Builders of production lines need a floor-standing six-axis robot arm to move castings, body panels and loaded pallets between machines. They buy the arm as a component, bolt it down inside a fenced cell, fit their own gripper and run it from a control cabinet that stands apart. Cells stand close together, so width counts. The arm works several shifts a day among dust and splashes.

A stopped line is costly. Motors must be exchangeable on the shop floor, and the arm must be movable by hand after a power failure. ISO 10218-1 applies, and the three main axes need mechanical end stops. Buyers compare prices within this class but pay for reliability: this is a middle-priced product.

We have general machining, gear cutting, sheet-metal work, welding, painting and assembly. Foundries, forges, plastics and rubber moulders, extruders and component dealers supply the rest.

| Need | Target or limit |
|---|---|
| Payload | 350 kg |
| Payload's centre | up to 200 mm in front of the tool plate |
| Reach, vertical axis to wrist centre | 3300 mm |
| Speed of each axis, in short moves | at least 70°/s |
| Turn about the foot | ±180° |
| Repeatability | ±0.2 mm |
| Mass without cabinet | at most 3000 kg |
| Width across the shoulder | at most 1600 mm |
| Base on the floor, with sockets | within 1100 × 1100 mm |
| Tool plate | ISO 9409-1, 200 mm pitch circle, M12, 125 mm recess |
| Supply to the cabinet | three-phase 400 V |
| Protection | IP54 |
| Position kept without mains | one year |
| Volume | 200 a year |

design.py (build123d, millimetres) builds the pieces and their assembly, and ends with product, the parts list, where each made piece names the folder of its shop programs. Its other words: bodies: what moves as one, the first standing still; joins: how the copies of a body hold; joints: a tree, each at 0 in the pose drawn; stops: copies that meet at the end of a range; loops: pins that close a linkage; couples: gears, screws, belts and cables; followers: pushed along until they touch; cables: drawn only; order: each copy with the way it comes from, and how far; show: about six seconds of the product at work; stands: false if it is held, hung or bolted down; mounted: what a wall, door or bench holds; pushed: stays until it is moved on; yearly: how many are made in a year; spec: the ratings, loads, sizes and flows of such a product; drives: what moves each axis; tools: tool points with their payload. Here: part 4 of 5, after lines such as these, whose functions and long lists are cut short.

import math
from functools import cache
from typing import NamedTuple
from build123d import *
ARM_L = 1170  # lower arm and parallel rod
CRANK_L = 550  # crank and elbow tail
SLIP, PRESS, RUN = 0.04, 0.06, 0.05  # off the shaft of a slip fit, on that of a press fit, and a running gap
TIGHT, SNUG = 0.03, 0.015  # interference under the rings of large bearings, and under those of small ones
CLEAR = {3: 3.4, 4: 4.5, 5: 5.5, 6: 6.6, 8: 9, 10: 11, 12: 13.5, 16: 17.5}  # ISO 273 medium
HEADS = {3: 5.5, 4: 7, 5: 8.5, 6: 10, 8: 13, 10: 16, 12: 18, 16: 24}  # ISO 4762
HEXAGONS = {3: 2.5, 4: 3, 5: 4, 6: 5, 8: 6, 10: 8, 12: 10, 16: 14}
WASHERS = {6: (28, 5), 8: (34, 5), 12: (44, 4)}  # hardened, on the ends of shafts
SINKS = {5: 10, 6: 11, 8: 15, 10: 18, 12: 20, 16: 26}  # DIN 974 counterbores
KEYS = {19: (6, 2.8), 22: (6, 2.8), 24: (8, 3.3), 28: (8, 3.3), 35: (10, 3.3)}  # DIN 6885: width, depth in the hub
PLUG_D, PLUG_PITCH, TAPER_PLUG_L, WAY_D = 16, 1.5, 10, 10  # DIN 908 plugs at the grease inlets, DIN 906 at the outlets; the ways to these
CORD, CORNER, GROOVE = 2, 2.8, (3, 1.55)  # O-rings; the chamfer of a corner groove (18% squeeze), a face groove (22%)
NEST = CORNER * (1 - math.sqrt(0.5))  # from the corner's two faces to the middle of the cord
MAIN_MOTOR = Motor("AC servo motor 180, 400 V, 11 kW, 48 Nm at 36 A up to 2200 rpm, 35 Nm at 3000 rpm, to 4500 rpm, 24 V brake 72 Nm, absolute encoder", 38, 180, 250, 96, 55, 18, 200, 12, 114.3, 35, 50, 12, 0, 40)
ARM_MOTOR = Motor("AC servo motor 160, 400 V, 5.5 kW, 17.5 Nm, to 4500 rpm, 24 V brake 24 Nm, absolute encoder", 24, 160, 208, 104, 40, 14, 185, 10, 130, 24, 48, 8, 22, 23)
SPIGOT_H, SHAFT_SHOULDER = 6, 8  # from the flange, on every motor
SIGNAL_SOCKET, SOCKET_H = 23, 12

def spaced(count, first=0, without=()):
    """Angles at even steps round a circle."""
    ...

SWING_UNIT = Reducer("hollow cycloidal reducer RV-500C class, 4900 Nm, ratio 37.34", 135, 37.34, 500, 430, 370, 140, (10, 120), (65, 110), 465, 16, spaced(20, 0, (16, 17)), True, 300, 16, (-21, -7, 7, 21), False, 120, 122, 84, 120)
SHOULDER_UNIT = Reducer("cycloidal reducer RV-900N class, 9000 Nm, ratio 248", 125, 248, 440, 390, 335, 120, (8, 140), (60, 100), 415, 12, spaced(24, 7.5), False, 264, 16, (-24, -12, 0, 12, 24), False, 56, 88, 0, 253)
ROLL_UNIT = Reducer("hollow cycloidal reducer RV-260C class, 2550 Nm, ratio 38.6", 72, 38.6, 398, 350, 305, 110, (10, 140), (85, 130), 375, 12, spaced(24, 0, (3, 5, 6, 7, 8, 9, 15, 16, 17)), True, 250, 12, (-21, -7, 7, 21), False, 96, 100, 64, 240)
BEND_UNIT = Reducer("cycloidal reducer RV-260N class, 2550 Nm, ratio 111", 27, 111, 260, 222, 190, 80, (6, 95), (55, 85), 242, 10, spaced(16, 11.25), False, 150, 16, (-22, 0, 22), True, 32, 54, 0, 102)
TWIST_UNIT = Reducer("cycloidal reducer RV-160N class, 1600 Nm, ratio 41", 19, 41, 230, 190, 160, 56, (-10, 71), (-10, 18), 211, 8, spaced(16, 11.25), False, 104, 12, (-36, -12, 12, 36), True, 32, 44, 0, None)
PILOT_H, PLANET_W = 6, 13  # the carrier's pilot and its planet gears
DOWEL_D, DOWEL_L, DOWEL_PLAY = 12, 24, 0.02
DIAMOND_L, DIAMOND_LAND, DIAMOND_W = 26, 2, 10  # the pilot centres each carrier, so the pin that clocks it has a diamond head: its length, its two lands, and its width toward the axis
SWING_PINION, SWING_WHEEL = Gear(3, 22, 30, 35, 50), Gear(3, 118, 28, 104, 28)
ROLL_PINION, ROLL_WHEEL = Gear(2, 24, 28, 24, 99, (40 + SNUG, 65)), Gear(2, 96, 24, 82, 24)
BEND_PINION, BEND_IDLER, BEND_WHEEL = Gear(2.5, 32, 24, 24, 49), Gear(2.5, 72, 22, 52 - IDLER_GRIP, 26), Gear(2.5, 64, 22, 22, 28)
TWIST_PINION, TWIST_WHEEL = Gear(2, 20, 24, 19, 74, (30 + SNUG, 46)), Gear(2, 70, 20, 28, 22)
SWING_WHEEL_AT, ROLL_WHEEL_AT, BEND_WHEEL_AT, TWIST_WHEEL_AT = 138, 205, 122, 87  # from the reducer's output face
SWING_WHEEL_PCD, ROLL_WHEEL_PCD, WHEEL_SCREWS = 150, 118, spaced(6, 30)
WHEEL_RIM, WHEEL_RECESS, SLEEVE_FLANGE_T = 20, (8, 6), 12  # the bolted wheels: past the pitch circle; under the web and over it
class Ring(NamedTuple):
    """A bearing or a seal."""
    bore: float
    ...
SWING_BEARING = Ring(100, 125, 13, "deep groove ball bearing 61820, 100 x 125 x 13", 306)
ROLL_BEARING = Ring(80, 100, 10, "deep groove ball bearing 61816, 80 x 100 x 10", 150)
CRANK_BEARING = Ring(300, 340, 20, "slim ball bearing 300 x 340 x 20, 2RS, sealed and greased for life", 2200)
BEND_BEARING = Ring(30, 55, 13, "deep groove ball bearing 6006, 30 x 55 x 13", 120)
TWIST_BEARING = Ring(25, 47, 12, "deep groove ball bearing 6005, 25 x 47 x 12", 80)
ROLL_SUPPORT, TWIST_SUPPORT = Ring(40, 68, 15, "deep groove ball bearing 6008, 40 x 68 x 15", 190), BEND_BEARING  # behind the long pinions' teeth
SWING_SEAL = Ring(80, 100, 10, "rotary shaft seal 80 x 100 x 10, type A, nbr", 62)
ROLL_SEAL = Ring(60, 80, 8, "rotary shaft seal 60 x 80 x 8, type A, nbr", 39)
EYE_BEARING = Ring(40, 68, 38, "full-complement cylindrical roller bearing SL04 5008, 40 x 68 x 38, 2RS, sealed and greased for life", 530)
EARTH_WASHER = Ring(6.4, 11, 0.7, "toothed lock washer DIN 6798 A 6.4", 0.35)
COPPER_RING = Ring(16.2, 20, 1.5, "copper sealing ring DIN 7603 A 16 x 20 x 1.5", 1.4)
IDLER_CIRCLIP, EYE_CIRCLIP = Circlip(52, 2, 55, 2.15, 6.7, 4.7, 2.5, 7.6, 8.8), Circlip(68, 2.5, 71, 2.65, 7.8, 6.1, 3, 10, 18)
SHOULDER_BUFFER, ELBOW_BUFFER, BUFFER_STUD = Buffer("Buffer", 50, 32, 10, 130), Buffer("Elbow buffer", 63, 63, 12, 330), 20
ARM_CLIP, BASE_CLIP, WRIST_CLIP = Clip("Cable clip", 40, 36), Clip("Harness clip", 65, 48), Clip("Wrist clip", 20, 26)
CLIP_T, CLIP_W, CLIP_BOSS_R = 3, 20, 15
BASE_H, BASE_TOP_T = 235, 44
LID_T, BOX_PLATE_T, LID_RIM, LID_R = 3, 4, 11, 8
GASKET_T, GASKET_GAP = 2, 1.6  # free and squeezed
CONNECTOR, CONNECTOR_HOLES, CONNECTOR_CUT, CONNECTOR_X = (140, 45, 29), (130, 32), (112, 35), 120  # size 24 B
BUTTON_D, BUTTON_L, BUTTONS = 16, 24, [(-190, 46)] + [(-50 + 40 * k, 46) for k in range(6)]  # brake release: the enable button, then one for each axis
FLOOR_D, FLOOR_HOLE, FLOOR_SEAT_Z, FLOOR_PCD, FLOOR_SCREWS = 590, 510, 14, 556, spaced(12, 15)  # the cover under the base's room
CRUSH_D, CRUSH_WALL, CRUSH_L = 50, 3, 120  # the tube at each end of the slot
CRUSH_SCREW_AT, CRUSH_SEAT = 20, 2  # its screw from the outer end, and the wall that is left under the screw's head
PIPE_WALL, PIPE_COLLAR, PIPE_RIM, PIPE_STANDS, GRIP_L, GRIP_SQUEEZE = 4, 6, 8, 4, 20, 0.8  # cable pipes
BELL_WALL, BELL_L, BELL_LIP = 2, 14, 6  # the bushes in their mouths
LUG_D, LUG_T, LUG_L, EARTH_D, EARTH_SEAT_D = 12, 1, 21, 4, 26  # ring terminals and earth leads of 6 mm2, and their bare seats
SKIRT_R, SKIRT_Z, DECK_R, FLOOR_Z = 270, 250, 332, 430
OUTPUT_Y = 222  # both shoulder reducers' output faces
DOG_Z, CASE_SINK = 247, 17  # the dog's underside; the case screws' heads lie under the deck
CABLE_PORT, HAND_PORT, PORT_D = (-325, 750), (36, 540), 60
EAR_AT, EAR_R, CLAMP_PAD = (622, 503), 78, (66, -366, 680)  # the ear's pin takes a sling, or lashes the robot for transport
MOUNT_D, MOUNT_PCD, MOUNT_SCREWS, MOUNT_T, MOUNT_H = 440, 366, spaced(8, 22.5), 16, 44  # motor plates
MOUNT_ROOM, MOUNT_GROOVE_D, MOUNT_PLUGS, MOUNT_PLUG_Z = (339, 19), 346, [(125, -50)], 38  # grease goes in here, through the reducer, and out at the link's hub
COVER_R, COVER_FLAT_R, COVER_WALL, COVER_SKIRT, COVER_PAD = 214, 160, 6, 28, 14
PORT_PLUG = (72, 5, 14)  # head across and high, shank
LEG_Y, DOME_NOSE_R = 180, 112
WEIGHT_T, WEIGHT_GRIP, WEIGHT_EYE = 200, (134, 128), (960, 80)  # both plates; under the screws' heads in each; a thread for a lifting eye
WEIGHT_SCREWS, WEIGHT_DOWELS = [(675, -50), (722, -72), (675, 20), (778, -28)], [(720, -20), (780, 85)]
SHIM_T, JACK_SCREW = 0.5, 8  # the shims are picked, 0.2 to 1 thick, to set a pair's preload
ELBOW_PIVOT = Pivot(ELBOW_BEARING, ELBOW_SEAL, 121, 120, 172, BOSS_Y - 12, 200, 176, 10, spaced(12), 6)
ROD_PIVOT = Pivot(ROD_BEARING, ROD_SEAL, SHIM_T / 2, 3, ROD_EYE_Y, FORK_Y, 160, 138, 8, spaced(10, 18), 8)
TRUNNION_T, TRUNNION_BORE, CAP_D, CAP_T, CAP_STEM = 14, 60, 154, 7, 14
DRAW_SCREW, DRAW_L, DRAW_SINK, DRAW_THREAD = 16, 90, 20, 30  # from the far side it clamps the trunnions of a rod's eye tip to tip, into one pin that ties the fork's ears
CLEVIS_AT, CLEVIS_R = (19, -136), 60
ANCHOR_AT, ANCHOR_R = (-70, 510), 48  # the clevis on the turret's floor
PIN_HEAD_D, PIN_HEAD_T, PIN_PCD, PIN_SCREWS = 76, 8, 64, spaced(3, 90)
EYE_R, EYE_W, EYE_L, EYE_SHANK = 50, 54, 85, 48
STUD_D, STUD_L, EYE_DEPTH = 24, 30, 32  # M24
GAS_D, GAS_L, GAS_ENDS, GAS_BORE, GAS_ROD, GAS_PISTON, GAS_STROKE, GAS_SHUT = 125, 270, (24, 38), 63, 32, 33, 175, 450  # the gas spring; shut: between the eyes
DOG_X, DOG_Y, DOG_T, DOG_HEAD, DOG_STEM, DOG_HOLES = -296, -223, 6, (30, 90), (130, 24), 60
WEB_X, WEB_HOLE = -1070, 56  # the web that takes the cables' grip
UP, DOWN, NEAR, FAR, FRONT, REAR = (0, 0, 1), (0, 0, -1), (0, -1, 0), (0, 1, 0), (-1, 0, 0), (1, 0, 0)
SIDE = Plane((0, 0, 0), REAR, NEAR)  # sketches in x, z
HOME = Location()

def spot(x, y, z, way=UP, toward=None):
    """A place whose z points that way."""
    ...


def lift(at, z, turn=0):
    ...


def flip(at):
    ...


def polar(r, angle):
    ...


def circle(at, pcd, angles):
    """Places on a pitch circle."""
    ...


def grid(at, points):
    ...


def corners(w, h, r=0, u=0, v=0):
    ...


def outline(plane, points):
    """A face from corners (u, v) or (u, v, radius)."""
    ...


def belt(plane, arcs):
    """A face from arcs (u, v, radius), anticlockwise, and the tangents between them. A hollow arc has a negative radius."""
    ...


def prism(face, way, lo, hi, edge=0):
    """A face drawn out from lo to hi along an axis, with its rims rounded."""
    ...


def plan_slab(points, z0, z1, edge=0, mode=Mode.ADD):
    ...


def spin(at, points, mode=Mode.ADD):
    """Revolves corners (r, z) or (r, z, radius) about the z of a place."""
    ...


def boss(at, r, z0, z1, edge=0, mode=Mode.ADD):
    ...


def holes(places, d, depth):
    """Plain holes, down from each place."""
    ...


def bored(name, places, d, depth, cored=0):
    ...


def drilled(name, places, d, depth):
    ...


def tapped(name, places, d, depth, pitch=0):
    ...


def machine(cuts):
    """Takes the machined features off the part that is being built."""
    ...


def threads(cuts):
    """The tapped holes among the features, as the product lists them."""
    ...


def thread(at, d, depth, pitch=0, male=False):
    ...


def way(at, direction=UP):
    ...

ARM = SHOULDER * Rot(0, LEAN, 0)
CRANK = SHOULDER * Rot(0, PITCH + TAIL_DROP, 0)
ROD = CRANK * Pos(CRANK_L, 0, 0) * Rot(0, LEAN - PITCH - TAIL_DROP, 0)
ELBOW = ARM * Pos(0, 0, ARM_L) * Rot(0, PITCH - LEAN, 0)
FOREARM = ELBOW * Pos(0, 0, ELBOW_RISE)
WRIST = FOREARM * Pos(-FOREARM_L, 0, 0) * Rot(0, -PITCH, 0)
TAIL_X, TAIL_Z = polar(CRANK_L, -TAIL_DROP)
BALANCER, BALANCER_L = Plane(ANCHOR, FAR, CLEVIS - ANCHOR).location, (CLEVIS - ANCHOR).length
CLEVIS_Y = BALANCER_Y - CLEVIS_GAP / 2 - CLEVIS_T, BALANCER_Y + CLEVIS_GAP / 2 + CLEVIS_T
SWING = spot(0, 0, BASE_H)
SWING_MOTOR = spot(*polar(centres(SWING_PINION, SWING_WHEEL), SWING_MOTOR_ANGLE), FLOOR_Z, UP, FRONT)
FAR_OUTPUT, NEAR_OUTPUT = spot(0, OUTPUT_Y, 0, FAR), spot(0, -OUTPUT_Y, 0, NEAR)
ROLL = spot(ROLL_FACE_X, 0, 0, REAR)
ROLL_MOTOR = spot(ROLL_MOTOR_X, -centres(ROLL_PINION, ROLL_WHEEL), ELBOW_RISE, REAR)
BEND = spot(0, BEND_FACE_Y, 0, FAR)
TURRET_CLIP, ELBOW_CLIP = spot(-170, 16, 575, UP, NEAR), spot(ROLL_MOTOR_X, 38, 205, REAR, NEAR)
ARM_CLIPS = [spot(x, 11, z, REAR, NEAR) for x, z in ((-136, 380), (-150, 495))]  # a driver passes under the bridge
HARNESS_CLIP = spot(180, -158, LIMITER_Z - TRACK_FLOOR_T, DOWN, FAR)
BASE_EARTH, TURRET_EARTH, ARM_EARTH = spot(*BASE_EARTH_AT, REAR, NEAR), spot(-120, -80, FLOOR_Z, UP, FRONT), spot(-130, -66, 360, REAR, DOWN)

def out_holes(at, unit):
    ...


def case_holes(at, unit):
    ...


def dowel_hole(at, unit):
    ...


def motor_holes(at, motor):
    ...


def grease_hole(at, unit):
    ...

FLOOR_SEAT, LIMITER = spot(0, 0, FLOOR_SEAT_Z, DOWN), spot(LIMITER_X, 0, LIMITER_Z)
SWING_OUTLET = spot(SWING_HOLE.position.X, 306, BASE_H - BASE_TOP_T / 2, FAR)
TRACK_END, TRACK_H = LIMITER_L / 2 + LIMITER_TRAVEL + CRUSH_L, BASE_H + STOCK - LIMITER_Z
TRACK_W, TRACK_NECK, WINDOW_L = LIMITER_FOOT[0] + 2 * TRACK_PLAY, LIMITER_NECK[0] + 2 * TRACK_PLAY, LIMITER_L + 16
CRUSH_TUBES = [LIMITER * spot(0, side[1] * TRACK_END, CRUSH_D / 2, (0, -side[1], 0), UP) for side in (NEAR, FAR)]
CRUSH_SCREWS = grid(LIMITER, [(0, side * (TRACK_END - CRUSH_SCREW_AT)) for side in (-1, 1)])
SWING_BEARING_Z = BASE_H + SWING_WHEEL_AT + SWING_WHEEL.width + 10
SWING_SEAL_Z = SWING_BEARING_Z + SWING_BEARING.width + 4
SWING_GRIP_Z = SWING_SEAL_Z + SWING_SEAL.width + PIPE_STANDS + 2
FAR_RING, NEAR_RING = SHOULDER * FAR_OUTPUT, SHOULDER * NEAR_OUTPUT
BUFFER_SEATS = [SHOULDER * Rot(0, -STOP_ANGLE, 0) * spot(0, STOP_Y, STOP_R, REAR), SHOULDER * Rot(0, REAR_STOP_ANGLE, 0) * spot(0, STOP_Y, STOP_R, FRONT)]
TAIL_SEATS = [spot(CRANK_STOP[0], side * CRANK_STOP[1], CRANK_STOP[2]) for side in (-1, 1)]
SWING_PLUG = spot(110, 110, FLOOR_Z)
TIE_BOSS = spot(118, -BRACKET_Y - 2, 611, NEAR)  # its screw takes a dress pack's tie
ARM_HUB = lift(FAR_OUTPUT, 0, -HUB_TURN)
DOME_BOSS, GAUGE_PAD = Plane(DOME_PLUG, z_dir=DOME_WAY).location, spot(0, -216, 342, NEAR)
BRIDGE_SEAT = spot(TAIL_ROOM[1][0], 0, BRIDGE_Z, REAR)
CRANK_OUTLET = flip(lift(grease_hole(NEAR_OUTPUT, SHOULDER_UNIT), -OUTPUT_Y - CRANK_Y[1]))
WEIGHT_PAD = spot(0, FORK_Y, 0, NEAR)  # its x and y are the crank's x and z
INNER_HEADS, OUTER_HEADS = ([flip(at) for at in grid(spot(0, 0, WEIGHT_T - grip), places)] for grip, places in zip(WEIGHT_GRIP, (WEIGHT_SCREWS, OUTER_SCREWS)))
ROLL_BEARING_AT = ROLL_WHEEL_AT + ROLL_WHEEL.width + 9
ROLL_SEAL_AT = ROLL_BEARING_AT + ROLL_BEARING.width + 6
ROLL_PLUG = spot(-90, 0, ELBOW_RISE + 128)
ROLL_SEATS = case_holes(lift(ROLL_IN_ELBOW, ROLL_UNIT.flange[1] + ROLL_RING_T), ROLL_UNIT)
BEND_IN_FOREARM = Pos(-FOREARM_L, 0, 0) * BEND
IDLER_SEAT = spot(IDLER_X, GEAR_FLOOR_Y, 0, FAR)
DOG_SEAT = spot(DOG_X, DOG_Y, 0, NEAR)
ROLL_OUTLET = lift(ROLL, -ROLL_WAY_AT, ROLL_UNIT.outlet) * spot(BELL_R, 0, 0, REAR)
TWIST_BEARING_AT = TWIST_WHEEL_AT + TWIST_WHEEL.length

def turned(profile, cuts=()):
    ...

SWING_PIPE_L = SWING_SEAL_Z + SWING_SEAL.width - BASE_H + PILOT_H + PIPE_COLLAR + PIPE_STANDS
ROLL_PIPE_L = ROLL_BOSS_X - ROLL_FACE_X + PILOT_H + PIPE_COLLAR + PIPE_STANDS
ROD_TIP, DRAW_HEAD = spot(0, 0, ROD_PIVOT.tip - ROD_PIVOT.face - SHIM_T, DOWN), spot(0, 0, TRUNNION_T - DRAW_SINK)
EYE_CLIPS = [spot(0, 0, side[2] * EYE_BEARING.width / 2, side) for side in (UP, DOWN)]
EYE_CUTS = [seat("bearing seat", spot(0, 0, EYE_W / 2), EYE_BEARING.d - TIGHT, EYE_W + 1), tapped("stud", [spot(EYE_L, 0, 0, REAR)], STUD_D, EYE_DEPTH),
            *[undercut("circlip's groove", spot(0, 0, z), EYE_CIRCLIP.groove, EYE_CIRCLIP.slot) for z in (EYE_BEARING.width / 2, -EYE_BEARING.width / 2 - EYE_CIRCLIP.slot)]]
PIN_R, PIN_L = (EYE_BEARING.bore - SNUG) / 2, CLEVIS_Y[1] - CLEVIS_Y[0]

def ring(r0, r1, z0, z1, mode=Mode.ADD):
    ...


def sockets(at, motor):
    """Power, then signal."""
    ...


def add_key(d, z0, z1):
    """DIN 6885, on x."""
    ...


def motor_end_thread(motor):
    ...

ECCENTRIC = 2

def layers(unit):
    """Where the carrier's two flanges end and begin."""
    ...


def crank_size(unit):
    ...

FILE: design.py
def post_outline(unit, angle, grow=0):
    inner, outer = unit.out_pcd / 2 - unit.out_screw - grow, min(unit.out_pcd / 2 + 0.8 * unit.out_screw, unit.carrier_d / 2 - 16) + grow
    half = min(max(unit.out_spread), 26) + math.degrees((0.8 * unit.out_screw + grow) / (unit.out_pcd / 2))
    arcs = [[polar(r, angle + a) for a in (-half, 0, half)] for r in (inner, outer)]
    return Face(Wire([*(Edge.make_three_point_arc(*arc) for arc in arcs), Edge.make_line(arcs[0][0], arcs[1][0]), Edge.make_line(arcs[0][2], arcs[1][2])]))


def case_cuts(unit):
    top, thick = spot(0, 0, unit.flange[1]), unit.flange[1] - unit.flange[0]
    if unit.case_tapped:
        return [tapped("case screws", case_holes(top, unit), unit.case_screw, 2 * unit.case_screw)]
    cuts = [drilled("case screws", case_holes(top, unit), CLEAR[unit.case_screw], thick)]
    if unit is SHOULDER_UNIT:
        cuts.append(tapped("plate screws", circle(spot(0, 0, unit.case[1]), MOUNT_PCD, MOUNT_SCREWS), 10, 20))
    if unit is TWIST_UNIT:
        cuts.append(bored("counterbores", case_holes(spot(0, 0, unit.flange[0], DOWN), unit), SINKS[8], 9))
    return cuts


def carrier_cuts(unit):
    face = spot(0, 0, 0, DOWN)
    screws = [flip(at) for at in out_holes(HOME, unit)]
    return [bored("dowel", dowel_hole(face, unit), DOWEL_D + DOWEL_PLAY, DOWEL_L / 2 + 2),
            *([drilled("grease way", [flip(grease_hole(HOME, unit))], WAY_D, layers(unit)[0])] if unit.outlet else []),
            tapped("screws", screws, unit.out_screw, 20) if unit.out_tapped else drilled("screws", screws, CLEAR[unit.out_screw], unit.case[1])]


@cache
def make_reducer_case(unit):
    low, high, top = layers(unit)
    r, bore, start = (unit.body_d - SLIP) / 2, unit.carrier_d / 2 + RUN, unit.case[0]
    with BuildPart() as case:
        spin(HOME, [(bore, start), (r - 1, start), (r, start + 1), (r, top - 1), (r - 1, top), (bore, top), (bore, high - RUN), (bore - 4, high - RUN), (bore - 4, low + RUN), (bore, low + RUN)])
        ring(r - 2, unit.flange_d / 2, *unit.flange)
        machine(case_cuts(unit))
    return case.part


@cache
def make_reducer_carrier(unit):
    low, high, top = layers(unit)
    r, pilot, inner, face = unit.carrier_d / 2, (unit.pilot_d - SLIP) / 2, unit.hollow / 2, min(unit.out_pcd / 2 + 1.5 * unit.out_screw, unit.carrier_d / 2 - 3)
    with BuildPart() as carrier:
        spin(HOME, [(inner, -PILOT_H), (pilot - 1, -PILOT_H), (pilot, 1 - PILOT_H), (pilot, 0), (face, 0), (face, 1), (r, 1), (r, low), (inner, low)])
        ring(unit.sun_d / 2 - 4 + RUN, r, high, top)
        for angle in spaced(3, 60):
            add(prism(post_outline(unit, angle), UP, low, high))
        holes(circle(lift(HOME, top), 2 * unit.crank_r, spaced(3)), 2 * crank_size(unit) + 2 * RUN, top - low + 8)
        machine(carrier_cuts(unit))
    return carrier.part


def disc_places(unit):
    low, high, _ = layers(unit)
    return [Pos(ECCENTRIC, 0, low + 0.5), Pos(-ECCENTRIC, 0, (low + high) / 2 + 0.5)]


@cache
def make_reducer_disc(unit):
    low, high, _ = layers(unit)
    with BuildPart() as disc:
        with BuildSketch():
            Circle(unit.carrier_d / 2 - 4 - ECCENTRIC)
            Circle(unit.sun_d / 2 + ECCENTRIC + 1, mode=Mode.SUBTRACT)
            with PolarLocations(unit.crank_r, 3):
                Circle(crank_size(unit) + 3 + RUN, mode=Mode.SUBTRACT)
            for angle in spaced(3, 60):
                add(post_outline(unit, angle, ECCENTRIC + 1), mode=Mode.SUBTRACT)
        extrude(amount=(high - low) / 2 - 1)
    return disc.part


@cache
def make_reducer_crankshaft(unit):
    """With its two eccentrics and its planet gear."""
    low, high, top = layers(unit)
    with BuildPart() as shaft:
        boss(HOME, crank_size(unit), low - 8 + RUN, top + 1)
        boss(HOME, unit.crank_r - unit.sun_d / 2 - 0.2, top + 0.5, top + PLANET_W)
        for at in disc_places(unit):
            boss(at, crank_size(unit) + 3, 0, (high - low) / 2 - 1)
    return shaft.part


def sleeve_flange(unit):
    """A hollow unit's input: its wheel, the wheel's place and pitch circle, and its bearing and that one's place."""
    if unit is SWING_UNIT:
        return SWING_WHEEL, SWING_WHEEL_AT, SWING_WHEEL_PCD, SWING_BEARING, SWING_BEARING_Z - BASE_H
    return ROLL_WHEEL, ROLL_WHEEL_AT, ROLL_WHEEL_PCD, ROLL_BEARING, ROLL_BEARING_AT


def input_cuts(unit):
    if unit.hollow:
        _, at, pcd, _, _ = sleeve_flange(unit)
        return [tapped("wheel screws", circle(spot(0, 0, at + WHEEL_RECESS[0]), pcd, WHEEL_SCREWS), 8, SLEEVE_FLANGE_T + 0.4)]
    return [tapped("end screw", [spot(0, 0, BEND_WHEEL_AT + BEND_WHEEL.length - 1)], 8, 22)] if unit is BEND_UNIT else []


@cache
def make_reducer_input(unit):
    _, high, top = layers(unit)
    sun, inner, start = unit.sun_d / 2, unit.hollow / 2, top + PLANET_W + 1
    with BuildPart() as shaft:
        spin(HOME, [(inner, high - 6), (sun, high - 6), (sun, high - RUN), (sun - 4, high - RUN), (sun - 4, top + RUN), (sun, top + RUN), (sun, start), (inner, start)])
        if unit.hollow:
            wheel, at, pcd, bearing, seated = sleeve_flange(unit)
            face = at + WHEEL_RECESS[0]
            ring(inner, sun, start - 1, face - 1)
            ring(inner, (pcd + WHEEL_RIM) / 2, face - SLEEVE_FLANGE_T, face)
            ring(inner, (wheel.bore - SLIP) / 2, face, seated)
            ring(inner, (bearing.bore + SNUG) / 2, seated, seated + bearing.width)
        elif unit is SHOULDER_UNIT:  # bored for the motor's shaft
            mouth = top + MOUNT_H + COVER_PAD - SHAFT_SHOULDER
            boss(HOME, sun, start, mouth - 1)
            socket, depth = lift(HOME, mouth), MAIN_MOTOR.shaft_length - SHAFT_SHOULDER + 2
            holes([socket], MAIN_MOTOR.shaft, depth)
            width, key = KEYS[MAIN_MOTOR.shaft]
            plan_slab(corners(MAIN_MOTOR.shaft / 2 + key, width, 0, (MAIN_MOTOR.shaft / 2 + key) / 2), mouth - depth, mouth, mode=Mode.SUBTRACT)
        elif unit is BEND_UNIT:
            boss(HOME, (BEND_BEARING.bore + SNUG) / 2, start, BEND_WHEEL_AT)
            boss(HOME, (BEND_WHEEL.bore - SLIP) / 2, BEND_WHEEL_AT, BEND_WHEEL_AT + BEND_WHEEL.length - 1)
            add_key(BEND_WHEEL.bore, BEND_WHEEL_AT + 2, BEND_WHEEL_AT + BEND_WHEEL.length - 3)
        else:
            boss(HOME, sun, start, TWIST_WHEEL_AT)
            boss(HOME, (TWIST_WHEEL.bore - SLIP) / 2, TWIST_WHEEL_AT, TWIST_BEARING_AT - 0.5)
            boss(HOME, (TWIST_BEARING.bore + SNUG) / 2, TWIST_WHEEL_AT, TWIST_BEARING_AT + TWIST_BEARING.width, 0.5)
            add_key(TWIST_WHEEL.bore, TWIST_WHEEL_AT + 1, TWIST_BEARING_AT - 2)
        machine(input_cuts(unit))
    return shaft.part


def race(bearing):
    """The pitch radius and the size of the balls or rollers."""
    return (bearing.bore + bearing.d) / 4, min((bearing.d - bearing.bore) / 4, 0.55 * bearing.width)


@cache
def make_outer_ring(bearing):
    pitch, ball = race(bearing)
    with BuildPart() as outer:
        if "taper" in bearing.name:  # its back lies on z = 0
            cup = 0.8 * bearing.width
            spin(HOME, [(pitch + 0.25 * ball + RUN, 0), (bearing.d / 2, 0, 1.5), (bearing.d / 2, cup), (pitch + 0.25 * ball + RUN + cup / 4, cup)])
        else:
            ring(pitch + 0.3 * ball, bearing.d / 2, 0, bearing.width)
            if "cylindrical" in bearing.name:
                ring(pitch, pitch + ball / 2 + RUN, ball - RUN, bearing.width - ball + RUN, Mode.SUBTRACT)
            else:
                with Locations((0, 0, bearing.width / 2)):
                    Torus(pitch, ball / 2 + RUN, mode=Mode.SUBTRACT)
            if "2RS" in bearing.name:
                for z in (0.5, bearing.width - 2):
                    ring(pitch - 0.3 * ball + RUN, pitch + 0.3 * ball + 1, z, z + 1.5)
    return outer.part


@cache
def make_inner_ring(bearing):
    pitch, ball = race(bearing)
    with BuildPart() as inner:
        if "taper" in bearing.name:
            low, high, foot = 0.12 * bearing.width, 0.8 * bearing.width, pitch + 0.25 * ball
            spin(HOME, [(bearing.bore / 2, 0.08 * bearing.width), (pitch - 0.6 * ball, 0.08 * bearing.width), (pitch - 0.6 * ball, low + 1), (foot + low / 4, low), (foot + high / 4, high), (pitch - 0.1 * ball, high + 1),
                        (pitch - 0.1 * ball, bearing.width), (bearing.bore / 2, bearing.width, 1.5)])
        else:
            ring(bearing.bore / 2, pitch - 0.3 * ball, 0, bearing.width)
            if "cylindrical" in bearing.name:
                ring(pitch - ball / 2, pitch + ball / 2, ball, bearing.width - ball)
            else:
                with Locations((0, 0, bearing.width / 2)):
                    Torus(pitch, ball / 2)
    return inner.part


@cache
def make_circlip(size):
    """Sprung into its groove, with its gap at -y."""
    outer = size.groove / 2
    reach, across = outer - size.lug + size.hole, size.gap / 2 + size.hole
    turn = math.asin(across / reach)
    with BuildPart() as clip:
        with BuildSketch() as plan:
            Circle(outer + size.back)
            with Locations((0, -0.2 * size.back)):
                Circle(outer - 0.8 * size.back, mode=Mode.SUBTRACT)
            with Locations(Rot(0, 0, math.degrees(turn)) * Pos(-size.gap / 4, -outer)):
                Rectangle(2 * size.hole + size.gap / 2, 2 * size.lug)
            mirror(about=Plane.YZ)
            Circle(outer, mode=Mode.INTERSECT)
            Rectangle(size.gap, 2 * outer, align=(Align.CENTER, Align.MAX), mode=Mode.SUBTRACT)
            fillet(plan.vertices(), 0.2 * size.back)
            with Locations(*[(side * across, -reach * math.cos(turn)) for side in (-1, 1)]):
                Circle(size.hole / 2, mode=Mode.SUBTRACT)
        extrude(amount=size.thick)
    return clip.part


@cache
def make_seal(seal):
    """Its air side lies on z = 0."""
    r, out, w = seal.bore / 2, seal.d / 2, seal.width
    return turned([(r + 0.22 * w, 0), (out - 0.7, 0), (out, 0.1 * w), (out, 0.9 * w), (out - 0.7, w), (out - 2.8, w), (out - 2.8, 0.28 * w), (r + 0.36 * w, 0.28 * w), (r + 0.36 * w, 0.95 * w), (r + 0.23 * w, 0.95 * w), (r, 0.72 * w), (r + 0.2 * w, 0.28 * w)])


@cache
def make_sleeve(size):
    with BuildPart() as sleeve:
        ring(size.bore / 2, size.d / 2, 0, size.width)
    return sleeve.part


@cache
def make_o_ring(mean_d):
    """Stretched to its seat."""
    with BuildPart() as o_ring:
        Torus(mean_d / 2, CORD / 2)
    return o_ring.part


@cache
def make_cable_clip(size):
    """Its tab lies on z = 0, and the cables run along y. It opens to take them."""
    eye = spot(size.reach, 0, size.bore / 2 + CLIP_T, FAR)
    with BuildPart() as clip:
        plan_slab([(-11, -CLIP_W / 2 + 1, 6), (size.reach - 4, -CLIP_W / 2 + 1), (size.reach - 4, CLIP_W / 2 - 1), (-11, CLIP_W / 2 - 1, 6)], 0, CLIP_T)
        boss(eye, size.bore / 2 + CLIP_T, -CLIP_W / 2, CLIP_W / 2)
        boss(eye, size.bore / 2, -CLIP_W, CLIP_W, mode=Mode.SUBTRACT)
        holes([lift(HOME, CLIP_T)], CLEAR[8], CLIP_T)
    return clip.part


def lug_barrel(at):
    """The mouth of a ring terminal's barrel, which is bent up."""
    return at * Pos(LUG_D / 2 + 1, 0, LUG_T / 2) * Rot(0, 45, 0) * Pos(-EARTH_D / 2, 0, LUG_L - LUG_D / 2 - 1)


@cache
def make_earth_lug():
    """DIN 46234."""
    with BuildPart() as lug:
        add(prism(belt(Plane.XY, [(0, 0, LUG_D / 2), (LUG_D / 2, 0, EARTH_D / 2 + 1)]), UP, 0, LUG_T))
        boss(lug_barrel(HOME), EARTH_D / 2 + 1, 5 - LUG_L + LUG_D / 2, 0)
        add(prism(outline(SIDE, [(LUG_D / 2, 0), (LUG_D / 2 + 2, 0), (LUG_D / 2 + 7, 5), (LUG_D / 2 + 4, 5)]), FAR, -EARTH_D / 2, EARTH_D / 2))
        holes([lift(HOME, LUG_T)], EARTH_WASHER.bore, LUG_T)
    return lug.part


def hexagon(across, z0, z1, mode=Mode.ADD):
    plan_slab([polar(across / math.sqrt(3), a) for a in spaced(6)], z0, z1, mode=mode)


@cache
def make_screw(d, length):
    """ISO 4762."""
    with BuildPart() as screw:
        spin(HOME, [(0, -length), (0.45 * d, -length), (d / 2, 0.05 * d - length), (d / 2, 0), (HEADS[d] / 2, 0), (HEADS[d] / 2, 0.9 * d), (HEADS[d] / 2 - 0.1 * d, d), (0, d)])
        hexagon(HEXAGONS[d], 0.45 * d, d, Mode.SUBTRACT)
    return screw.part


@cache
def make_nut(d, across, high):
    """ISO 4032."""
    with BuildPart() as nut:
        hexagon(across, 0, high)
        boss(HOME, d / 2, 0, high, mode=Mode.SUBTRACT)
    return nut.part


def make_washer(d):
    return make_sleeve(Ring(CLEAR[d], *WASHERS[d]))


@cache
def make_standoff(d, length, across, stem=0):
    with BuildPart() as standoff:
        hexagon(across, 0, length)
        holes([lift(HOME, length)], d, length / 2 if stem else length)
        if stem:
            boss(flip(HOME), d / 2, 0, stem)
    return standoff.part


@cache
def make_dowel():
    """ISO 2338."""
    return turned([(0, 0), (0.4 * DOWEL_D, 0), (DOWEL_D / 2, 1.2), (DOWEL_D / 2, DOWEL_L - 1.2), (0.4 * DOWEL_D, DOWEL_L), (0, DOWEL_L)])


@cache
def make_diamond_pin():
    """Its lower half is pressed down to the step in its hole. The head's lands lie on y, across the line to the pilot."""
    shank, head, half, land = (DOWEL_D + TIGHT) / 2, (DOWEL_D - SLIP) / 2, DIAMOND_L / 2, DIAMOND_LAND / 2
    with BuildPart() as pin:
        spin(HOME, [(0, 0), (0.4 * DOWEL_D, 0), (shank, 1.2), (shank, half), (head, half), (head, DIAMOND_L - 1.2), (0.4 * DOWEL_D, DIAMOND_L), (0, DIAMOND_L)])
        for side in (-1, 1):
            flats = [(land, head), (DIAMOND_W / 2, 0), (land, -head), (DOWEL_D, -head), (DOWEL_D, head)]
            plan_slab([(side * x, y) for x, y in flats], half, DIAMOND_L, mode=Mode.SUBTRACT)
    return pin.part


@cache
def make_oil_plug():
    """DIN 908."""
    with BuildPart() as plug:
        spin(HOME, [(0, -12), (PLUG_D / 2 - 1, -12), (PLUG_D / 2, -11), (PLUG_D / 2, 0), (10.5, 0), (10.5, 2.5), (10, 3), (0, 3)])
        hexagon(8, -4.5, 3, Mode.SUBTRACT)
    return plug.part


@cache
def make_taper_plug():
    """DIN 906, flush with its mouth."""
    with BuildPart() as plug:
        spin(HOME, [(0, -TAPER_PLUG_L), (PLUG_D / 2 - 1, -TAPER_PLUG_L), (PLUG_D / 2, 1 - TAPER_PLUG_L), (PLUG_D / 2, 0), (0, 0)])
        hexagon(8, -5, 0, Mode.SUBTRACT)
    return plug.part


@cache
def make_button():
    """Its bezel stands on z = 0."""
    r = BUTTON_D / 2
    return turned([(0, -BUTTON_L), (r - 1, -BUTTON_L), (r - 1, -14), (r, -14), (r, 0), (r + 1.5, 0), (r + 1.5, 1), (r + 0.5, 2), (r - 1.8, 2), (r - 1.8, 1), (r - 2, 1), (r - 2, 2), (0, 2)])


@cache
def make_port_plug(bore=0):
    head, high, shank = PORT_PLUG
    r = PORT_D / 2 + GRIP_SQUEEZE
    return turned([(bore / 2, -shank), (r - 2, -shank), (r, 3 - shank), (r, 0), (head / 2, 0), (head / 2, high, high - 1), (bore / 2, high)])


@cache
def make_buffer(size):
    return turned([(0, -BUFFER_STUD), (size.stud / 2, -BUFFER_STUD), (size.stud / 2, 0), (size.d / 2, 0), (size.d / 2, size.high, 4), (0, size.high)])


@cache
def make_connector():
    """Bulkhead housing and insert, size 24 B."""
    long, wide, high = CONNECTOR
    with BuildPart() as connector:
        plan_slab(corners(long, wide, 4), 0, 5)
        plan_slab(corners(long - 24, wide - 2, 6), 5, high)
        plan_slab(corners(CONNECTOR_CUT[0] - 4, CONNECTOR_CUT[1] - 2, 3), -20, 0)
        plan_slab(corners(CONNECTOR_CUT[0] - 4, CONNECTOR_CUT[1] - 2, 3), high - 12, high, mode=Mode.SUBTRACT)
        for side in (-1, 1):  # the pins for the hood's lever
            boss(spot(side * (long / 2 - 13), 0, high - 10, (side, 0, 0)), 3.5, 0, 8, 1)
        holes(grid(lift(HOME, 5), [p[:2] for p in corners(*CONNECTOR_HOLES)]), CLEAR[4], 5)
    return connector.part


# ================================================================ the pieces
WHITE, BLACK = "#f1f0ec paint", "#1d1d1f paint"
# the iron is EN-GJS-500-7, the light alloy comes from the foundry aged to T6, and the trunnions are quenched and tempered
IRON, LIGHT_ALLOY, GEAR_STEEL, PIN_STEEL, STEEL, SHEET = "ductile iron", "aluminium A356", "case-hardening steel 16MnCr5", "alloy steel 42CrMo4", "steel C45", "mild steel S235"
MADE = {
    "Base": (IRON, WHITE), "Turret": (IRON, WHITE), "Lower arm": (IRON, WHITE), "Crank": (IRON, WHITE), "Parallel rod": (IRON, WHITE),
    "Elbow housing": (IRON, WHITE), "Forearm": (LIGHT_ALLOY, WHITE), "Wrist housing": (IRON, WHITE), "Motor plate": (IRON, WHITE), "Shoulder cover": (LIGHT_ALLOY, WHITE),
    **{name: (GEAR_STEEL, "bright steel") for name in ("Swing pinion", "Swing wheel", "Roll pinion", "Roll wheel", "Bend pinion", "Idler", "Bend wheel", "Twist pinion", "Twist wheel")},
    "Idler pin": (STEEL, "bright steel"), "Swing pipe": (STEEL, "ground steel"), "Roll pipe": (STEEL, "ground steel"),
    "Inner weight": (SHEET, WHITE), "Outer weight": (SHEET, WHITE), "Limiter": (STEEL, "blackened steel"), "Crush tube": (SHEET, WHITE), "Floor cover": (SHEET, WHITE), "Elbow shim": ("steel DC01", "bright steel"), "Rod shim": ("steel DC01", "bright steel"),
    "Elbow trunnion": (PIN_STEEL, WHITE), "Rod trunnion": (PIN_STEEL, WHITE), "Far rod trunnion": (PIN_STEEL, WHITE), "Tip shim": ("steel DC01", "bright steel"), "Elbow cap": ("aluminium 6061-T6", WHITE),
    "Tool flange": (STEEL, "blackened steel"), "Flange cap": ("aluminium 6061-T6", "black anodised aluminium"),
    "Balancer eye": (STEEL, "blackened steel"), "Eye spacer": (STEEL, "blackened steel"), "Balancer pin": (PIN_STEEL, "blackened steel"),
    "Connector plate": (SHEET, WHITE), "Battery lid": (SHEET, WHITE), "Gear cover": ("aluminium 5052-H32", WHITE), "Roll dog": ("structural steel S355", "#a2a4a7 paint"), "Cable disc": (SHEET, BLACK),
    **{name: ("rubber NBR", "black rubber") for name in ("Plate gasket", "Lid gasket", "Floor gasket", "Gear gasket")},
    "Brake board": ("FR4", "green"), "Battery board": ("FR4", "green"),
}
PIECES = {name: {"folder": name.lower().replace(" ", "_"), "material": material, "finish": finish} for name, (material, finish) in MADE.items()}
PIECES["Ear pin"] = dict(PIECES["Balancer pin"])
PIECES["Balancer eye"]["threads"] = threads(EYE_CUTS)

COPIES, BODIES, JOINS, O_RINGS = {}, {"base": []}, [], {}


def fit(name, body, *places):
    """Adds copies of a piece to a body, and gives their names."""
    first = len(COPIES.setdefault(name, []))
    COPIES[name] += places
    names = [f"{name}-{first + k + 1}" for k in range(len(places))]
    BODIES.setdefault(body, []).extend(names)
    return names


def buy(name, sold_as, material, finish, grams, cut=(), **more):
    PIECES[name] = {"bought": sold_as, "material": material, "finish": finish, "grams": round(grams, 1), **({"threads": list(cut)} if cut else {}), **more}
    return name


def put(copies, at=None, travel=0):
    """A step of the order: the copies come in against the z of a place."""
    return {"put": copies, "from": way(at), "travel": travel} if travel else {"put": copies}


def group(name, steps, at, travel):
    return [{"group": name, "steps": steps}, put(["@" + name], at, travel)]


def pressed(copies, *into):
    JOINS.extend([copy, host, "press"] for copy, host in zip(copies, into))
    return copies


def screws(d, length, body, places):
    """Class 12.9 from M5, each set with thread locker."""
    name = f"Screw M{d}x{length}"
    PIECES[name] = {"bought": f"ISO4762 M{d}x{length}", "finish": "blackened steel" if d > 4 else "zinc steel"}
    return put(fit(name, body, *places), places[0], length + 5)


def singly(step):
    """Copies that each have a way of their own in."""
    return [{**step, "put": [copy]} for copy in step["put"]]


def round_corner(step, *moves):
    """A step whose copy is brought to its mouth by further moves, listed from there outward."""
    return {"put": step["put"], "path": [[round(step["travel"] * v, 3) for v in step["from"]], *moves]}


def dowel_at(at, body, host):
    PIECES["Dowel"] = {"bought": f"ISO2338 {DOWEL_D}x{DOWEL_L}"}
    return put(pressed(fit("Dowel", body, lift(at, -DOWEL_L / 2)), host), at, DOWEL_L)


def dowel(at, unit, body, host):
    name = buy("Diamond pin", f"straight diamond locating pin, hardened, {DOWEL_D} x {DIAMOND_L}, shank r6, head e7", "steel", "ground steel", 18)
    place = dowel_hole(at, unit)[0]
    return put(pressed(fit(name, body, lift(place, -DIAMOND_L / 2)), host), place, DIAMOND_L)


def end_screw(d, length, body, at):
    """A thick washer and its screw."""
    name = buy(f"Washer M{d}", f"hardened shaft-end washer for M{d}, {CLEAR[d]} x {WASHERS[d][0]} x {WASHERS[d][1]}", "steel", "zinc steel", WASHERS[d][0] ** 2 * WASHERS[d][1] / 180)
    return [put(fit(name, body, at), at, 20), screws(d, length, body, [lift(at, WASHERS[d][1])])]

def bearing(name, size, at, outer_body, housing, inner_body, shaft):
    """A ring is pressed into the housing, or onto the shaft, that is named; without one it is a sliding fit."""
    outer = fit(buy(f"{name} outer ring", size.name, "bearing steel 100Cr6", "ground steel", 0.45 * size.grams), outer_body, at)
    inner = fit(buy(f"{name} inner ring", size.name, "bearing steel 100Cr6", "ground steel", 0.55 * size.grams), inner_body, at)
    return (pressed(outer, housing) if housing else outer) + (pressed(inner, shaft) if shaft else inner)


def seal(name, size, at, body, housing):
    """at: the seal's air side, with z out of the bore."""
    return put(pressed(fit(buy(name, size.name, "rubber NBR", "black rubber", size.grams), body, flip(at)), housing), at, 40)


def circlip(name, size, at, body):
    """at: the face of the ring that it holds."""
    sold_as = f"bore circlip DIN 472 {size.d} x {size.thick}, groove {size.groove} x {size.slot}"
    return put(fit(buy(f"{name} circlip", sold_as, "spring steel", "blackened spring steel", size.grams, flexible=True), body, at), at, 15)


def buffer(size, at, body):
    sold_as = f"polyurethane buffer {size.d} x {size.high}, 95 Shore A, stud M{size.stud} x {BUFFER_STUD}"
    return put(fit(buy(size.name, sold_as, "TPU", "#d8d8d6 plastic", size.grams, [thread(HOME, size.stud, BUFFER_STUD, male=True)]), body, at), at, BUFFER_STUD + 3)


def o_ring(mean_d, body, at, travel=20):
    """at: the middle of the cord. The stock size is some 2% smaller than its seat."""
    step = 5 if mean_d > 150 else 1
    bore = step * round((0.985 * mean_d - CORD) / step)
    O_RINGS[bore] = mean_d
    return put(fit(buy(f"O-ring {bore}", f"O-ring {bore} x {CORD}, NBR 70", "rubber NBR", "black rubber", 0.003 * CORD ** 2 * mean_d), body, at), at, travel)


def corner_ring(d, body, mouth):
    """Laid into the chamfer of a sealed seat."""
    return o_ring(d + 2 * NEST, body, lift(mouth, -NEST))


def pilot_ring(d, body, root, travel):
    """Rolled over a pilot, down to its root."""
    return o_ring(d + 2 * NEST, body, lift(root, NEST), travel)


def cable_clip(at, body, size=ARM_CLIP):
    clip = buy(size.name, f"rubber-lined cable clamp, P-clip DIN 3016, {size.bore} x {CLIP_W}, hole for M8", "steel", "zinc steel", size.bore + 5)
    return [put(fit(clip, body, at), at, 20), screws(8, 16, body, [lift(at, CLIP_T)])]


def earth_lug(at, body, length=12):
    """A toothed washer on bare metal, a ring terminal, and their own screw."""
    washer = buy("Earth washer", EARTH_WASHER.name, "spring steel", "zinc steel", EARTH_WASHER.grams)
    lug = buy("Earth lug", "ring terminal DIN 46234, M6, 6 mm2, bent 45 degrees", "copper", "tin-plated copper", 2)
    return [put(fit(washer, body, at), at, 15), put(fit(lug, body, lift(at, EARTH_WASHER.width)), at, 15), screws(6, length, body, [lift(at, EARTH_WASHER.width + LUG_T)])]


def taper_plug(at, body):
    plug = buy("Outlet plug", "screw plug DIN 906 M16x1.5, taper thread, hexagon socket 8", SHEET, "zinc steel", 12, [thread(HOME, PLUG_D, TAPER_PLUG_L, PLUG_PITCH, True)])
    return put(fit(plug, body, at), at, TAPER_PLUG_L + 5)


def oil_plug(at, body):
    washer = buy("Copper ring", COPPER_RING.name, "copper", "copper", COPPER_RING.grams)
    plug = buy("Oil plug", "screw plug DIN908 M16x1.5, steel, hexagon socket 8", SHEET, "zinc steel", 22.3, [thread(HOME, PLUG_D, 12, PLUG_PITCH, True)])
    return [put(fit(washer, body, at), at, 20), put(fit(plug, body, lift(at, COPPER_RING.width)), at, 20)]


def bell_bush(name, mouth, body):
    bush = buy(f"{name} bell bush", f"push-in bell-mouth conduit bush, polyamide, for the {name.lower()} pipe", "nylon PA6", "black plastic", 14 if name == "Swing" else 10)
    return put(pressed(fit(bush, body, mouth), f"{name} pipe-1"), mouth, BELL_L + 5)


def cable_grip(name, body, host, at):
    grip = buy(f"{name} cable grip", f"split multi-hole rubber cable grip for the {name.lower()} harness", "rubber EPDM", "black rubber", 170 if name == "Swing" else 52)
    return put(pressed(fit(grip, body, at), host), at, GRIP_L + 10)


def cable_pipe(name, body, host, at, travel):
    """at: the reducer's output face."""
    floor, collar = lift(at, -PILOT_H - PIPE_COLLAR), (SWING_SEAL if name == "Swing" else ROLL_SEAL).bore + 2 * PIPE_RIM
    pipe = [put(pressed(fit(f"{name} pipe", body, floor), host)), bell_bush(name, flip(floor), body)]
    return [o_ring(collar - 2 * NEST, body, lift(floor, NEST), travel)] + group(f"{name.lower()} pipe", pipe, at, travel)


def turn_to(at, target, gear=None):
    """The place turned about its z so that x points at another place. With a gear: so that a gap between its teeth does."""
    seen = (at.inverse() * target).position
    return lift(at, 0, math.degrees(math.atan2(seen.Y, seen.X)) + (180 / gear.teeth if gear else 0))


def reducer(name, unit, at, case_body, carrier_body, input_body, turned_input=None):
    """Its parts, which come as one. Every crankshaft's eccentrics point the same way."""
    # a carrier with through screws is bedded in liquid gasket, which is not drawn
    steel, grams = "alloy steel", 1000 * unit.kg
    disc_share = 0.05 if unit is TWIST_UNIT else 0.1  # of the unit's mass: that one's discs have wide windows
    case = buy(f"{name} reducer case", unit.name, steel, WHITE if unit in (BEND_UNIT, TWIST_UNIT) else "#3a3b3d paint", (0.45 - disc_share) * grams, threads(case_cuts(unit)))
    carrier = buy(f"{name} reducer carrier", unit.name, steel, "ground steel", (0.48 - disc_share) * grams, threads(carrier_cuts(unit)))
    disc, crankshaft = buy(f"{name} cycloid disc", unit.name, steel, "ground steel", disc_share * grams), buy(f"{name} crankshaft", unit.name, steel, "ground steel", 0.016 * grams)
    shaft = buy(f"{name} input gear", unit.name, steel, "ground steel", (0.03 if unit.hollow else 0.012) * grams, threads(input_cuts(unit)))
    return (fit(case, case_body, at) + fit(carrier, carrier_body, at) + fit(disc, carrier_body, *[at * p for p in disc_places(unit)])
            + fit(crankshaft, carrier_body, *circle(at, 2 * unit.crank_r, spaced(3))) + fit(shaft, input_body, turned_input or at))


def motor(name, size, at, body, rotor_body, turned_rotor=None):
    grams, male = 1000 * size.kg, [thread(lift(p, SOCKET_H), d, SOCKET_H, 1, True) for p, d in zip(sockets(HOME, size), (size.socket, SIGNAL_SOCKET))]
    parts = [(buy(f"{name} motor housing", size.name, "aluminium", BLACK, 0.38 * grams, male), body, at), (buy(f"{name} motor stator", size.name, "electrical steel and copper", "copper", 0.3 * grams), body, at),
             (buy(f"{name} motor rotor", size.name, "steel", "bright steel", 0.19 * grams, threads(motor_end_thread(size))), rotor_body, turned_rotor or at),
             (buy(f"{name} motor brake", size.name, "steel", "zinc steel", 0.11 * grams), body, at), (buy(f"{name} motor encoder", size.name, "PBT-GF30", "grey plastic", 0.008 * grams), body, at)]
    return [copy for part in parts for copy in fit(*part)]


def geared_motor(label, name, size, at, body, pinion_name, gear, turned_rotor, screw_length, support=None):
    """A motor with its pinion, made up on the bench and screwed to its pad."""
    rotor, shaft = f"{label} rotor", flip(lift(turned_rotor, -SHAFT_SHOULDER))
    end = gear.length + WASHERS[size.end_screw][1] + SHAFT_SHOULDER - size.shaft_length + 2 * size.end_screw
    teeth = [put(fit(pinion_name, rotor, shaft), shaft, size.shaft_length + 10)]
    if support:
        rings = bearing(f"{pinion_name} bearing", support, lift(shaft, gear.journal[1] - support.width), body, None, rotor, f"{pinion_name}-1")
        teeth = group(f"{label} pinion", [put(teeth[0]["put"]), put(rings, flip(shaft), gear.journal[1] + 5)], shaft, size.shaft_length + 10)
    steps = [put(motor(name, size, at, body, rotor, turned_rotor)), pilot_ring(size.spigot, body, flip(at), size.shaft_length + 10),
             *teeth, *end_screw(size.end_screw, 5 * round(end / 5), rotor, lift(shaft, gear.length))]
    return [*group(f"{label} motor", steps, at, gear.length + 40), *singly(screws(size.screw, screw_length, body, motor_holes(lift(at, size.flange), size)))]


def plug_places(at, size, turns):
    return [lift(socket, 0, turn) for socket, turn in zip(sockets(at, size), turns)]


def motor_plugs(at, size, body, turns):
    copies = []
    for place, d in zip(plug_places(at, size, turns), (size.socket, SIGNAL_SOCKET)):
        copies += fit(buy(f"Motor plug M{d}", f"angled servo connector M{d}, keyed, IP67", "zinc", BLACK, d ** 2.3 / 18, [thread(lift(HOME, SOCKET_H), d, SOCKET_H, 1)]), body, place)
    return put(copies, place, SOCKET_H + 3)


def pivot_bearings(name, pivot, at, body, housing, fork_body):
    """Two bearings, packed with grease for life, and two seals in an eye."""
    steps = []
    for side in (NEAR, FAR):
        out = at * spot(0, 0, 0, side)
        steps += [put(bearing(f"{name} bearing", pivot.bearing, lift(out, pivot.seat), body, housing, fork_body, None), out, 70), seal(f"{name} seal", pivot.seal, lift(out, pivot.mouth), body, housing)]
    return steps


def trunnions(name, pivot, at, body, length):
    """Each goes in with its shim on its body. A rod's far one also brings the tip shim, stuck on with grease, and is drawn tight before its flange is screwed down."""
    steps = []
    for side in (NEAR, FAR):
        out, travel = lift(at * spot(0, 0, 0, side), pivot.face), pivot.face - pivot.seat + 10
        flange, drawn = lift(out, SHIM_T), pivot is ROD_PIVOT and side is FAR
        trunnion = fit("Far rod trunnion" if drawn else f"{name} trunnion", body, flange)
        shims, draw = [put(fit(f"{name} shim", body, out), flip(out), travel)], []
        if drawn:
            shims.append(put(fit("Tip shim", body, flange * ROD_TIP), flip(out), 10))
            draw.append(screws(DRAW_SCREW, DRAW_L, body, [flange * DRAW_HEAD]))
        steps += [*group(trunnion[0].lower(), [put(trunnion), *shims], out, travel), *draw,
                  screws(pivot.screw, length, body, circle(lift(flange, TRUNNION_T - pivot.sink), pivot.pcd, pivot.angles))]
    return steps


# ================================================================ the order of assembly
def build_axis_1():
    unit, sleeve = SWING_UNIT, turn_to(SWING, SWING_MOTOR, SWING_WHEEL)
    wheel = lift(sleeve, SWING_WHEEL_AT)
    return [
        put(fit("Base", "base", HOME)),
        *cable_clip(HARNESS_CLIP, "base", BASE_CLIP),
        *earth_lug(BASE_EARTH, "base"),
        put(fit("Floor gasket", "base", FLOOR_SEAT), FLOOR_SEAT, 20),
        put(fit("Floor cover", "base", lift(FLOOR_SEAT, GASKET_GAP)), FLOOR_SEAT, 20),
        screws(6, 16, "base", circle(lift(FLOOR_SEAT, GASKET_GAP + LID_T), FLOOR_PCD, FLOOR_SCREWS)),
        taper_plug(SWING_OUTLET, "base"),
        {"put": fit("Limiter", "limiter", LIMITER), "path": [[0, TRACK_END - WINDOW_L / 2, 0], [0, 0, TRACK_H + 10]]},
        put(fit("Crush tube", "base", *CRUSH_TUBES), LIMITER, TRACK_H + 10),
        {**screws(6, 12, "base", [lift(at, CRUSH_SEAT) for at in CRUSH_SCREWS]), "travel": CRUSH_D + 20},
        *cable_pipe("Swing", "base", "Base-1", SWING, 60),
        dowel(SWING, unit, "base", "Base-1"),
        put(reducer("Swing", unit, SWING, "turret", "base", "swing wheel", sleeve), SWING, SWING_PIPE_L + 10),
        screws(16, 140, "base", out_holes(lift(SWING, unit.case[1]), unit)),
        put(fit("Swing wheel", "swing wheel", wheel), SWING, 90),
        screws(8, 25, "swing wheel", circle(lift(wheel, SWING_WHEEL.width - WHEEL_RECESS[1]), SWING_WHEEL_PCD, WHEEL_SCREWS)),
        put(bearing("Swing bearing", SWING_BEARING, spot(0, 0, SWING_BEARING_Z), "turret", None, "swing wheel", "Swing input gear-1"), SWING, 60),
        pilot_ring(unit.body_d, "turret", lift(SWING, unit.flange[1]), 140),
        put(fit("Turret", "turret", HOME), SWING, 260),  # it is lowered on two guide studs in the case's holes, and slides over the bearing's outer ring
        screws(16, 90, "turret", case_holes(spot(0, 0, FLOOR_Z - CASE_SINK), unit)),
        seal("Swing seal", SWING_SEAL, spot(0, 0, SWING_SEAL_Z + SWING_SEAL.width), "turret", "Turret-1"),
        cable_grip("Swing", "turret", "Turret-1", spot(0, 0, SWING_GRIP_Z)),
        *oil_plug(SWING_PLUG, "turret"),
        *cable_clip(TURRET_CLIP, "turret"),
        *earth_lug(TURRET_EARTH, "turret"),
        screws(8, 16, "turret", [TIE_BOSS]),
        *[buffer(SHOULDER_BUFFER, at, "turret") for at in BUFFER_SEATS + TAIL_SEATS],
        *clevis_pin("Ear pin", spot(EAR_AT[0], CLEVIS_Y[0], EAR_AT[1], NEAR), "turret"),
        *geared_motor("swing", "Main", MAIN_MOTOR, SWING_MOTOR, "turret", "Swing pinion", SWING_PINION, turn_to(SWING_MOTOR, SWING), 30),
        *[round_corner(step, [0, 0, 900]) for step in singly(motor_plugs(*MOTORS[0]))],
    ]


def shoulder_motor(ring_at):
    """Its sockets point down."""
    at = lift(ring_at, SHOULDER_UNIT.case[1] + MOUNT_H + COVER_PAD)
    return turn_to(at, Pos(0, 0, -100) * at)


def shoulder_drive(label, ring_at, output, body, host):
    unit, rotor = SHOULDER_UNIT, f"{label} rotor"
    plate, drive = lift(ring_at, unit.case[1]), shoulder_motor(ring_at)
    steps = [dowel(output, unit, body, host), put(reducer("Shoulder", unit, output, "turret", body, rotor, lift(drive, -unit.case[1] - MOUNT_H - COVER_PAD)), ring_at, 180)]
    COPIES["Shoulder reducer case"][-1] = ring_at  # the case stays square to the turret
    return steps + [
        screws(12, 60, "turret", case_holes(lift(ring_at, unit.flange[1]), unit)),
        screws(16, 160, body, out_holes(lift(output, unit.case[1]), unit)),
        *group(f"{label} plate", [put(fit("Motor plate", "turret", plate)), o_ring(MOUNT_GROOVE_D, "turret", flip(lift(plate, GROOVE[1] / 2)))], ring_at, 70),
        screws(10, 30, "turret", circle(lift(plate, MOUNT_T), MOUNT_PCD, MOUNT_SCREWS)),
        *[step for at in grid(lift(plate, MOUNT_PLUG_Z), MOUNT_PLUGS) for step in oil_plug(at, "turret")],
        pilot_ring(MAIN_MOTOR.spigot, "turret", lift(plate, MOUNT_H), 40),
        put(fit("Shoulder cover", "turret", lift(plate, MOUNT_H)), ring_at, 60),
        corner_ring(MAIN_MOTOR.spigot, "turret", drive),
        put(motor("Main", MAIN_MOTOR, drive, "turret", rotor), ring_at, 70),
        screws(12, 45, "turret", motor_holes(lift(drive, MAIN_MOTOR.flange), MAIN_MOTOR)),
    ]


def build_axes_2_and_3():
    near, sideways = CRANK * NEAR_OUTPUT, OUTPUT_Y - LEG_Y + 2
    rod = [put(fit("Parallel rod", "rod", ROD)), *pivot_bearings("Rod", ROD_PIVOT, ROD, "rod", "Parallel rod-1", "crank"),
           *pivot_bearings("Rod", ROD_PIVOT, lift(ROD, ARM_L), "rod", "Parallel rod-1", "elbow")]
    pad, inner, outer = (CRANK * lift(WEIGHT_PAD, -k * WEIGHT_T) for k in range(3))
    crank = [put(fit("Crank", "crank", CRANK)), taper_plug(CRANK * CRANK_OUTLET, "crank"), *[dowel_at(flip(at), "crank", "Crank-1") for at in grid(pad, WEIGHT_DOWELS)]]
    arm = [
        put(fit("Lower arm", "lower arm", ARM)),
        *[step for at in ARM_CLIPS for step in cable_clip(ARM * at, "lower arm")],
        *earth_lug(ARM * ARM_EARTH, "lower arm"),
        taper_plug(ARM * DOME_BOSS, "lower arm"),
        buffer(ELBOW_BUFFER, ARM * BRIDGE_SEAT, "lower arm"),
        {"group": "crank", "steps": crank},
        {"put": ["@crank"], "path": [[0, sideways, 0], [500 * v for v in way(CRANK, REAR)]]},
        put(bearing("Crank bearing", CRANK_BEARING, lift(near, -CRANK_BEARING.width), "lower arm", "Lower arm-1", "crank", "Crank-1"), near, 60),
        *group("rod", rod, ROD, 300),
        *trunnions("Rod", ROD_PIVOT, CRANK * Pos(CRANK_L, 0, 0), "crank", 20),
        put(fit("Inner weight", "crank", inner), flip(pad), 40),
        screws(16, 160, "crank", [inner * head for head in INNER_HEADS]),
        put(fit("Outer weight", "crank", outer), flip(pad), 40),
        screws(16, 160, "crank", [outer * head for head in OUTER_HEADS]),
    ]
    return [
        *group("lower arm", arm, HOME, 700),
        *shoulder_drive("shoulder", FAR_RING, ARM * ARM_HUB, "lower arm", "Lower arm-1"),
        *shoulder_drive("crank", NEAR_RING, near, "crank", "Crank-1"),
        *clevis_pin("Balancer pin", ARM * spot(CLEVIS_AT[0], CLEVIS_Y[0], CLEVIS_AT[1], NEAR), "lower arm"),
    ]


def balancer_eye(z, toward, body, pin_body):
    at = BALANCER * spot(0, 0, z, REAR, toward)
    eye, sides = fit("Balancer eye", body, at), [at * side for side in EYE_CLIPS]
    return [put(eye, BALANCER * spot(0, 0, 0, [-v for v in toward]), STUD_L + 5), circlip("Eye", EYE_CIRCLIP, sides[1], body),
            put(bearing("Eye bearing", EYE_BEARING, lift(at, -EYE_BEARING.width / 2), body, *eye, pin_body, None), at, EYE_W), circlip("Eye", EYE_CIRCLIP, sides[0], body),
            *[put(fit("Eye spacer", pin_body, side), side, 15) for side in sides]]


def clevis_pin(name, at, body):
    return [put(fit(name, body, at), at, PIN_L + 4), screws(5, 16, body, circle(lift(at, PIN_HEAD_T), PIN_PCD, PIN_SCREWS))]


def build_balancer():
    tube, rod = "balancer tube", "balancer rod"
    sold_as = f"nitrogen gas spring, pull type, bore {GAS_BORE}, rod {GAS_ROD}, stroke {GAS_STROKE}, 34 to 48 kN, M24 studs, charging valve"
    cylinder = buy("Gas spring cylinder", sold_as, "steel", BLACK, 16500, [thread(lift(HOME, EYE_L), STUD_D, STUD_L, male=True)])
    piston = buy("Gas spring rod", sold_as, "nitrided steel", "blackened steel", 2400, [thread(lift(HOME, STUD_L), STUD_D, STUD_L, male=True)])
    steps = [put(fit(cylinder, tube, BALANCER) + fit(piston, rod, lift(BALANCER, BALANCER_L - EYE_L))), *balancer_eye(0, UP, tube, "turret"), *balancer_eye(BALANCER_L, DOWN, rod, "lower arm")]
    return group("balancer", steps, HOME, 800) + clevis_pin("Balancer pin", spot(ANCHOR_AT[0], CLEVIS_Y[0], ANCHOR_AT[1], NEAR), "turret")


def build_elbow():
    elbow = [put(fit("Elbow housing", "elbow", ELBOW)), *cable_clip(ELBOW * ELBOW_CLIP, "elbow"),
             *pivot_bearings("Elbow", ELBOW_PIVOT, ELBOW, "elbow", "Elbow housing-1", "lower arm")]
    order = [*group("elbow", elbow, ARM, 400), *trunnions("Elbow", ELBOW_PIVOT, ARM * Pos(0, 0, ARM_L), "lower arm", 25)]
    for k, side in enumerate((NEAR, FAR)):
        at = lift(ARM * spot(0, 0, ARM_L, side), ELBOW_PIVOT.face + SHIM_T + TRUNNION_T)
        order.append(put(pressed(fit("Elbow cap", "lower arm", at), f"Elbow trunnion-{k + 1}"), at, CAP_STEM + 10))
    return order + trunnions("Rod", ROD_PIVOT, ELBOW * Pos(TAIL_X, 0, TAIL_Z), "elbow", 20)


def build_axis_4():
    unit, at, drive = ROLL_UNIT, FOREARM * ROLL, ELBOW * ROLL_MOTOR
    sleeve = turn_to(at, drive, ROLL_WHEEL)
    wheel = lift(sleeve, ROLL_WHEEL_AT)
    forearm = [
        put(fit("Forearm", "forearm", FOREARM)),
        taper_plug(FOREARM * ROLL_OUTLET, "forearm"),
        round_corner(cable_grip("Roll", "forearm", "Forearm-1", FOREARM * spot(WEB_X, 0, 0, FRONT, FAR)), [round(330 * v, 3) for v in way(FOREARM, FRONT)], [0, -300, 0]),
        *cable_pipe("Roll", "forearm", "Forearm-1", at, 160),
        dowel(at, unit, "forearm", "Forearm-1"),
        put(reducer("Roll", unit, at, "elbow", "forearm", "roll wheel", sleeve), at, ROLL_PIPE_L + 10),
        screws(12, 180, "forearm", out_holes(lift(at, unit.case[1]), unit)),
        put(fit("Roll wheel", "roll wheel", wheel), at, 80),
        screws(8, 20, "roll wheel", circle(lift(wheel, ROLL_WHEEL.width - WHEEL_RECESS[1]), ROLL_WHEEL_PCD, WHEEL_SCREWS)),
        put(bearing("Roll bearing", ROLL_BEARING, lift(at, ROLL_BEARING_AT), "elbow", None, "roll wheel", "Roll input gear-1"), at, 50),
        pilot_ring(unit.body_d, "elbow", lift(at, unit.flange[1]), 160),
    ]
    dog = FOREARM * DOG_SEAT
    return [
        *group("forearm", forearm, flip(at), 300),
        *singly(screws(12, 60, "elbow", [ELBOW * head for head in ROLL_SEATS])),
        seal("Roll seal", ROLL_SEAL, lift(at, ROLL_SEAL_AT + ROLL_SEAL.width), "elbow", "Elbow housing-1"),
        bell_bush("Roll", lift(at, ROLL_PIPE_L - PILOT_H - PIPE_COLLAR), "forearm"),
        *oil_plug(ELBOW * ROLL_PLUG, "elbow"),
        *geared_motor("roll", "Arm", ARM_MOTOR, drive, "elbow", "Roll pinion", ROLL_PINION, turn_to(drive, at), 30, ROLL_SUPPORT),
        put(fit("Roll dog", "forearm", dog), dog, 20),
        screws(8, 16, "forearm", circle(lift(dog, DOG_T), DOG_HOLES, (90, 270))),
    ]


def build_reducer_5():
    unit, at = BEND_UNIT, FOREARM * BEND_IN_FOREARM
    shaft, near = turn_to(at, FOREARM * IDLER_SEAT, BEND_WHEEL), flip(at)
    steps = [
        put(bearing("Bend bearing", BEND_BEARING, lift(at, BEND_WHEEL_AT - BEND_BEARING.width), "forearm", None, "bend wheel", "Bend input gear-1"), near, 60),
        corner_ring(unit.body_d, "forearm", flip(lift(at, unit.flange[1]))),
        put(reducer("Bend", unit, WRIST * BEND, "forearm", "wrist", "bend wheel", shaft), near, 200),
    ]
    COPIES["Bend reducer case"][-1] = at  # the case stays square to the forearm
    return steps + [screws(10, 55, "forearm", [flip(p) for p in case_holes(lift(at, unit.flange[0]), unit)])]
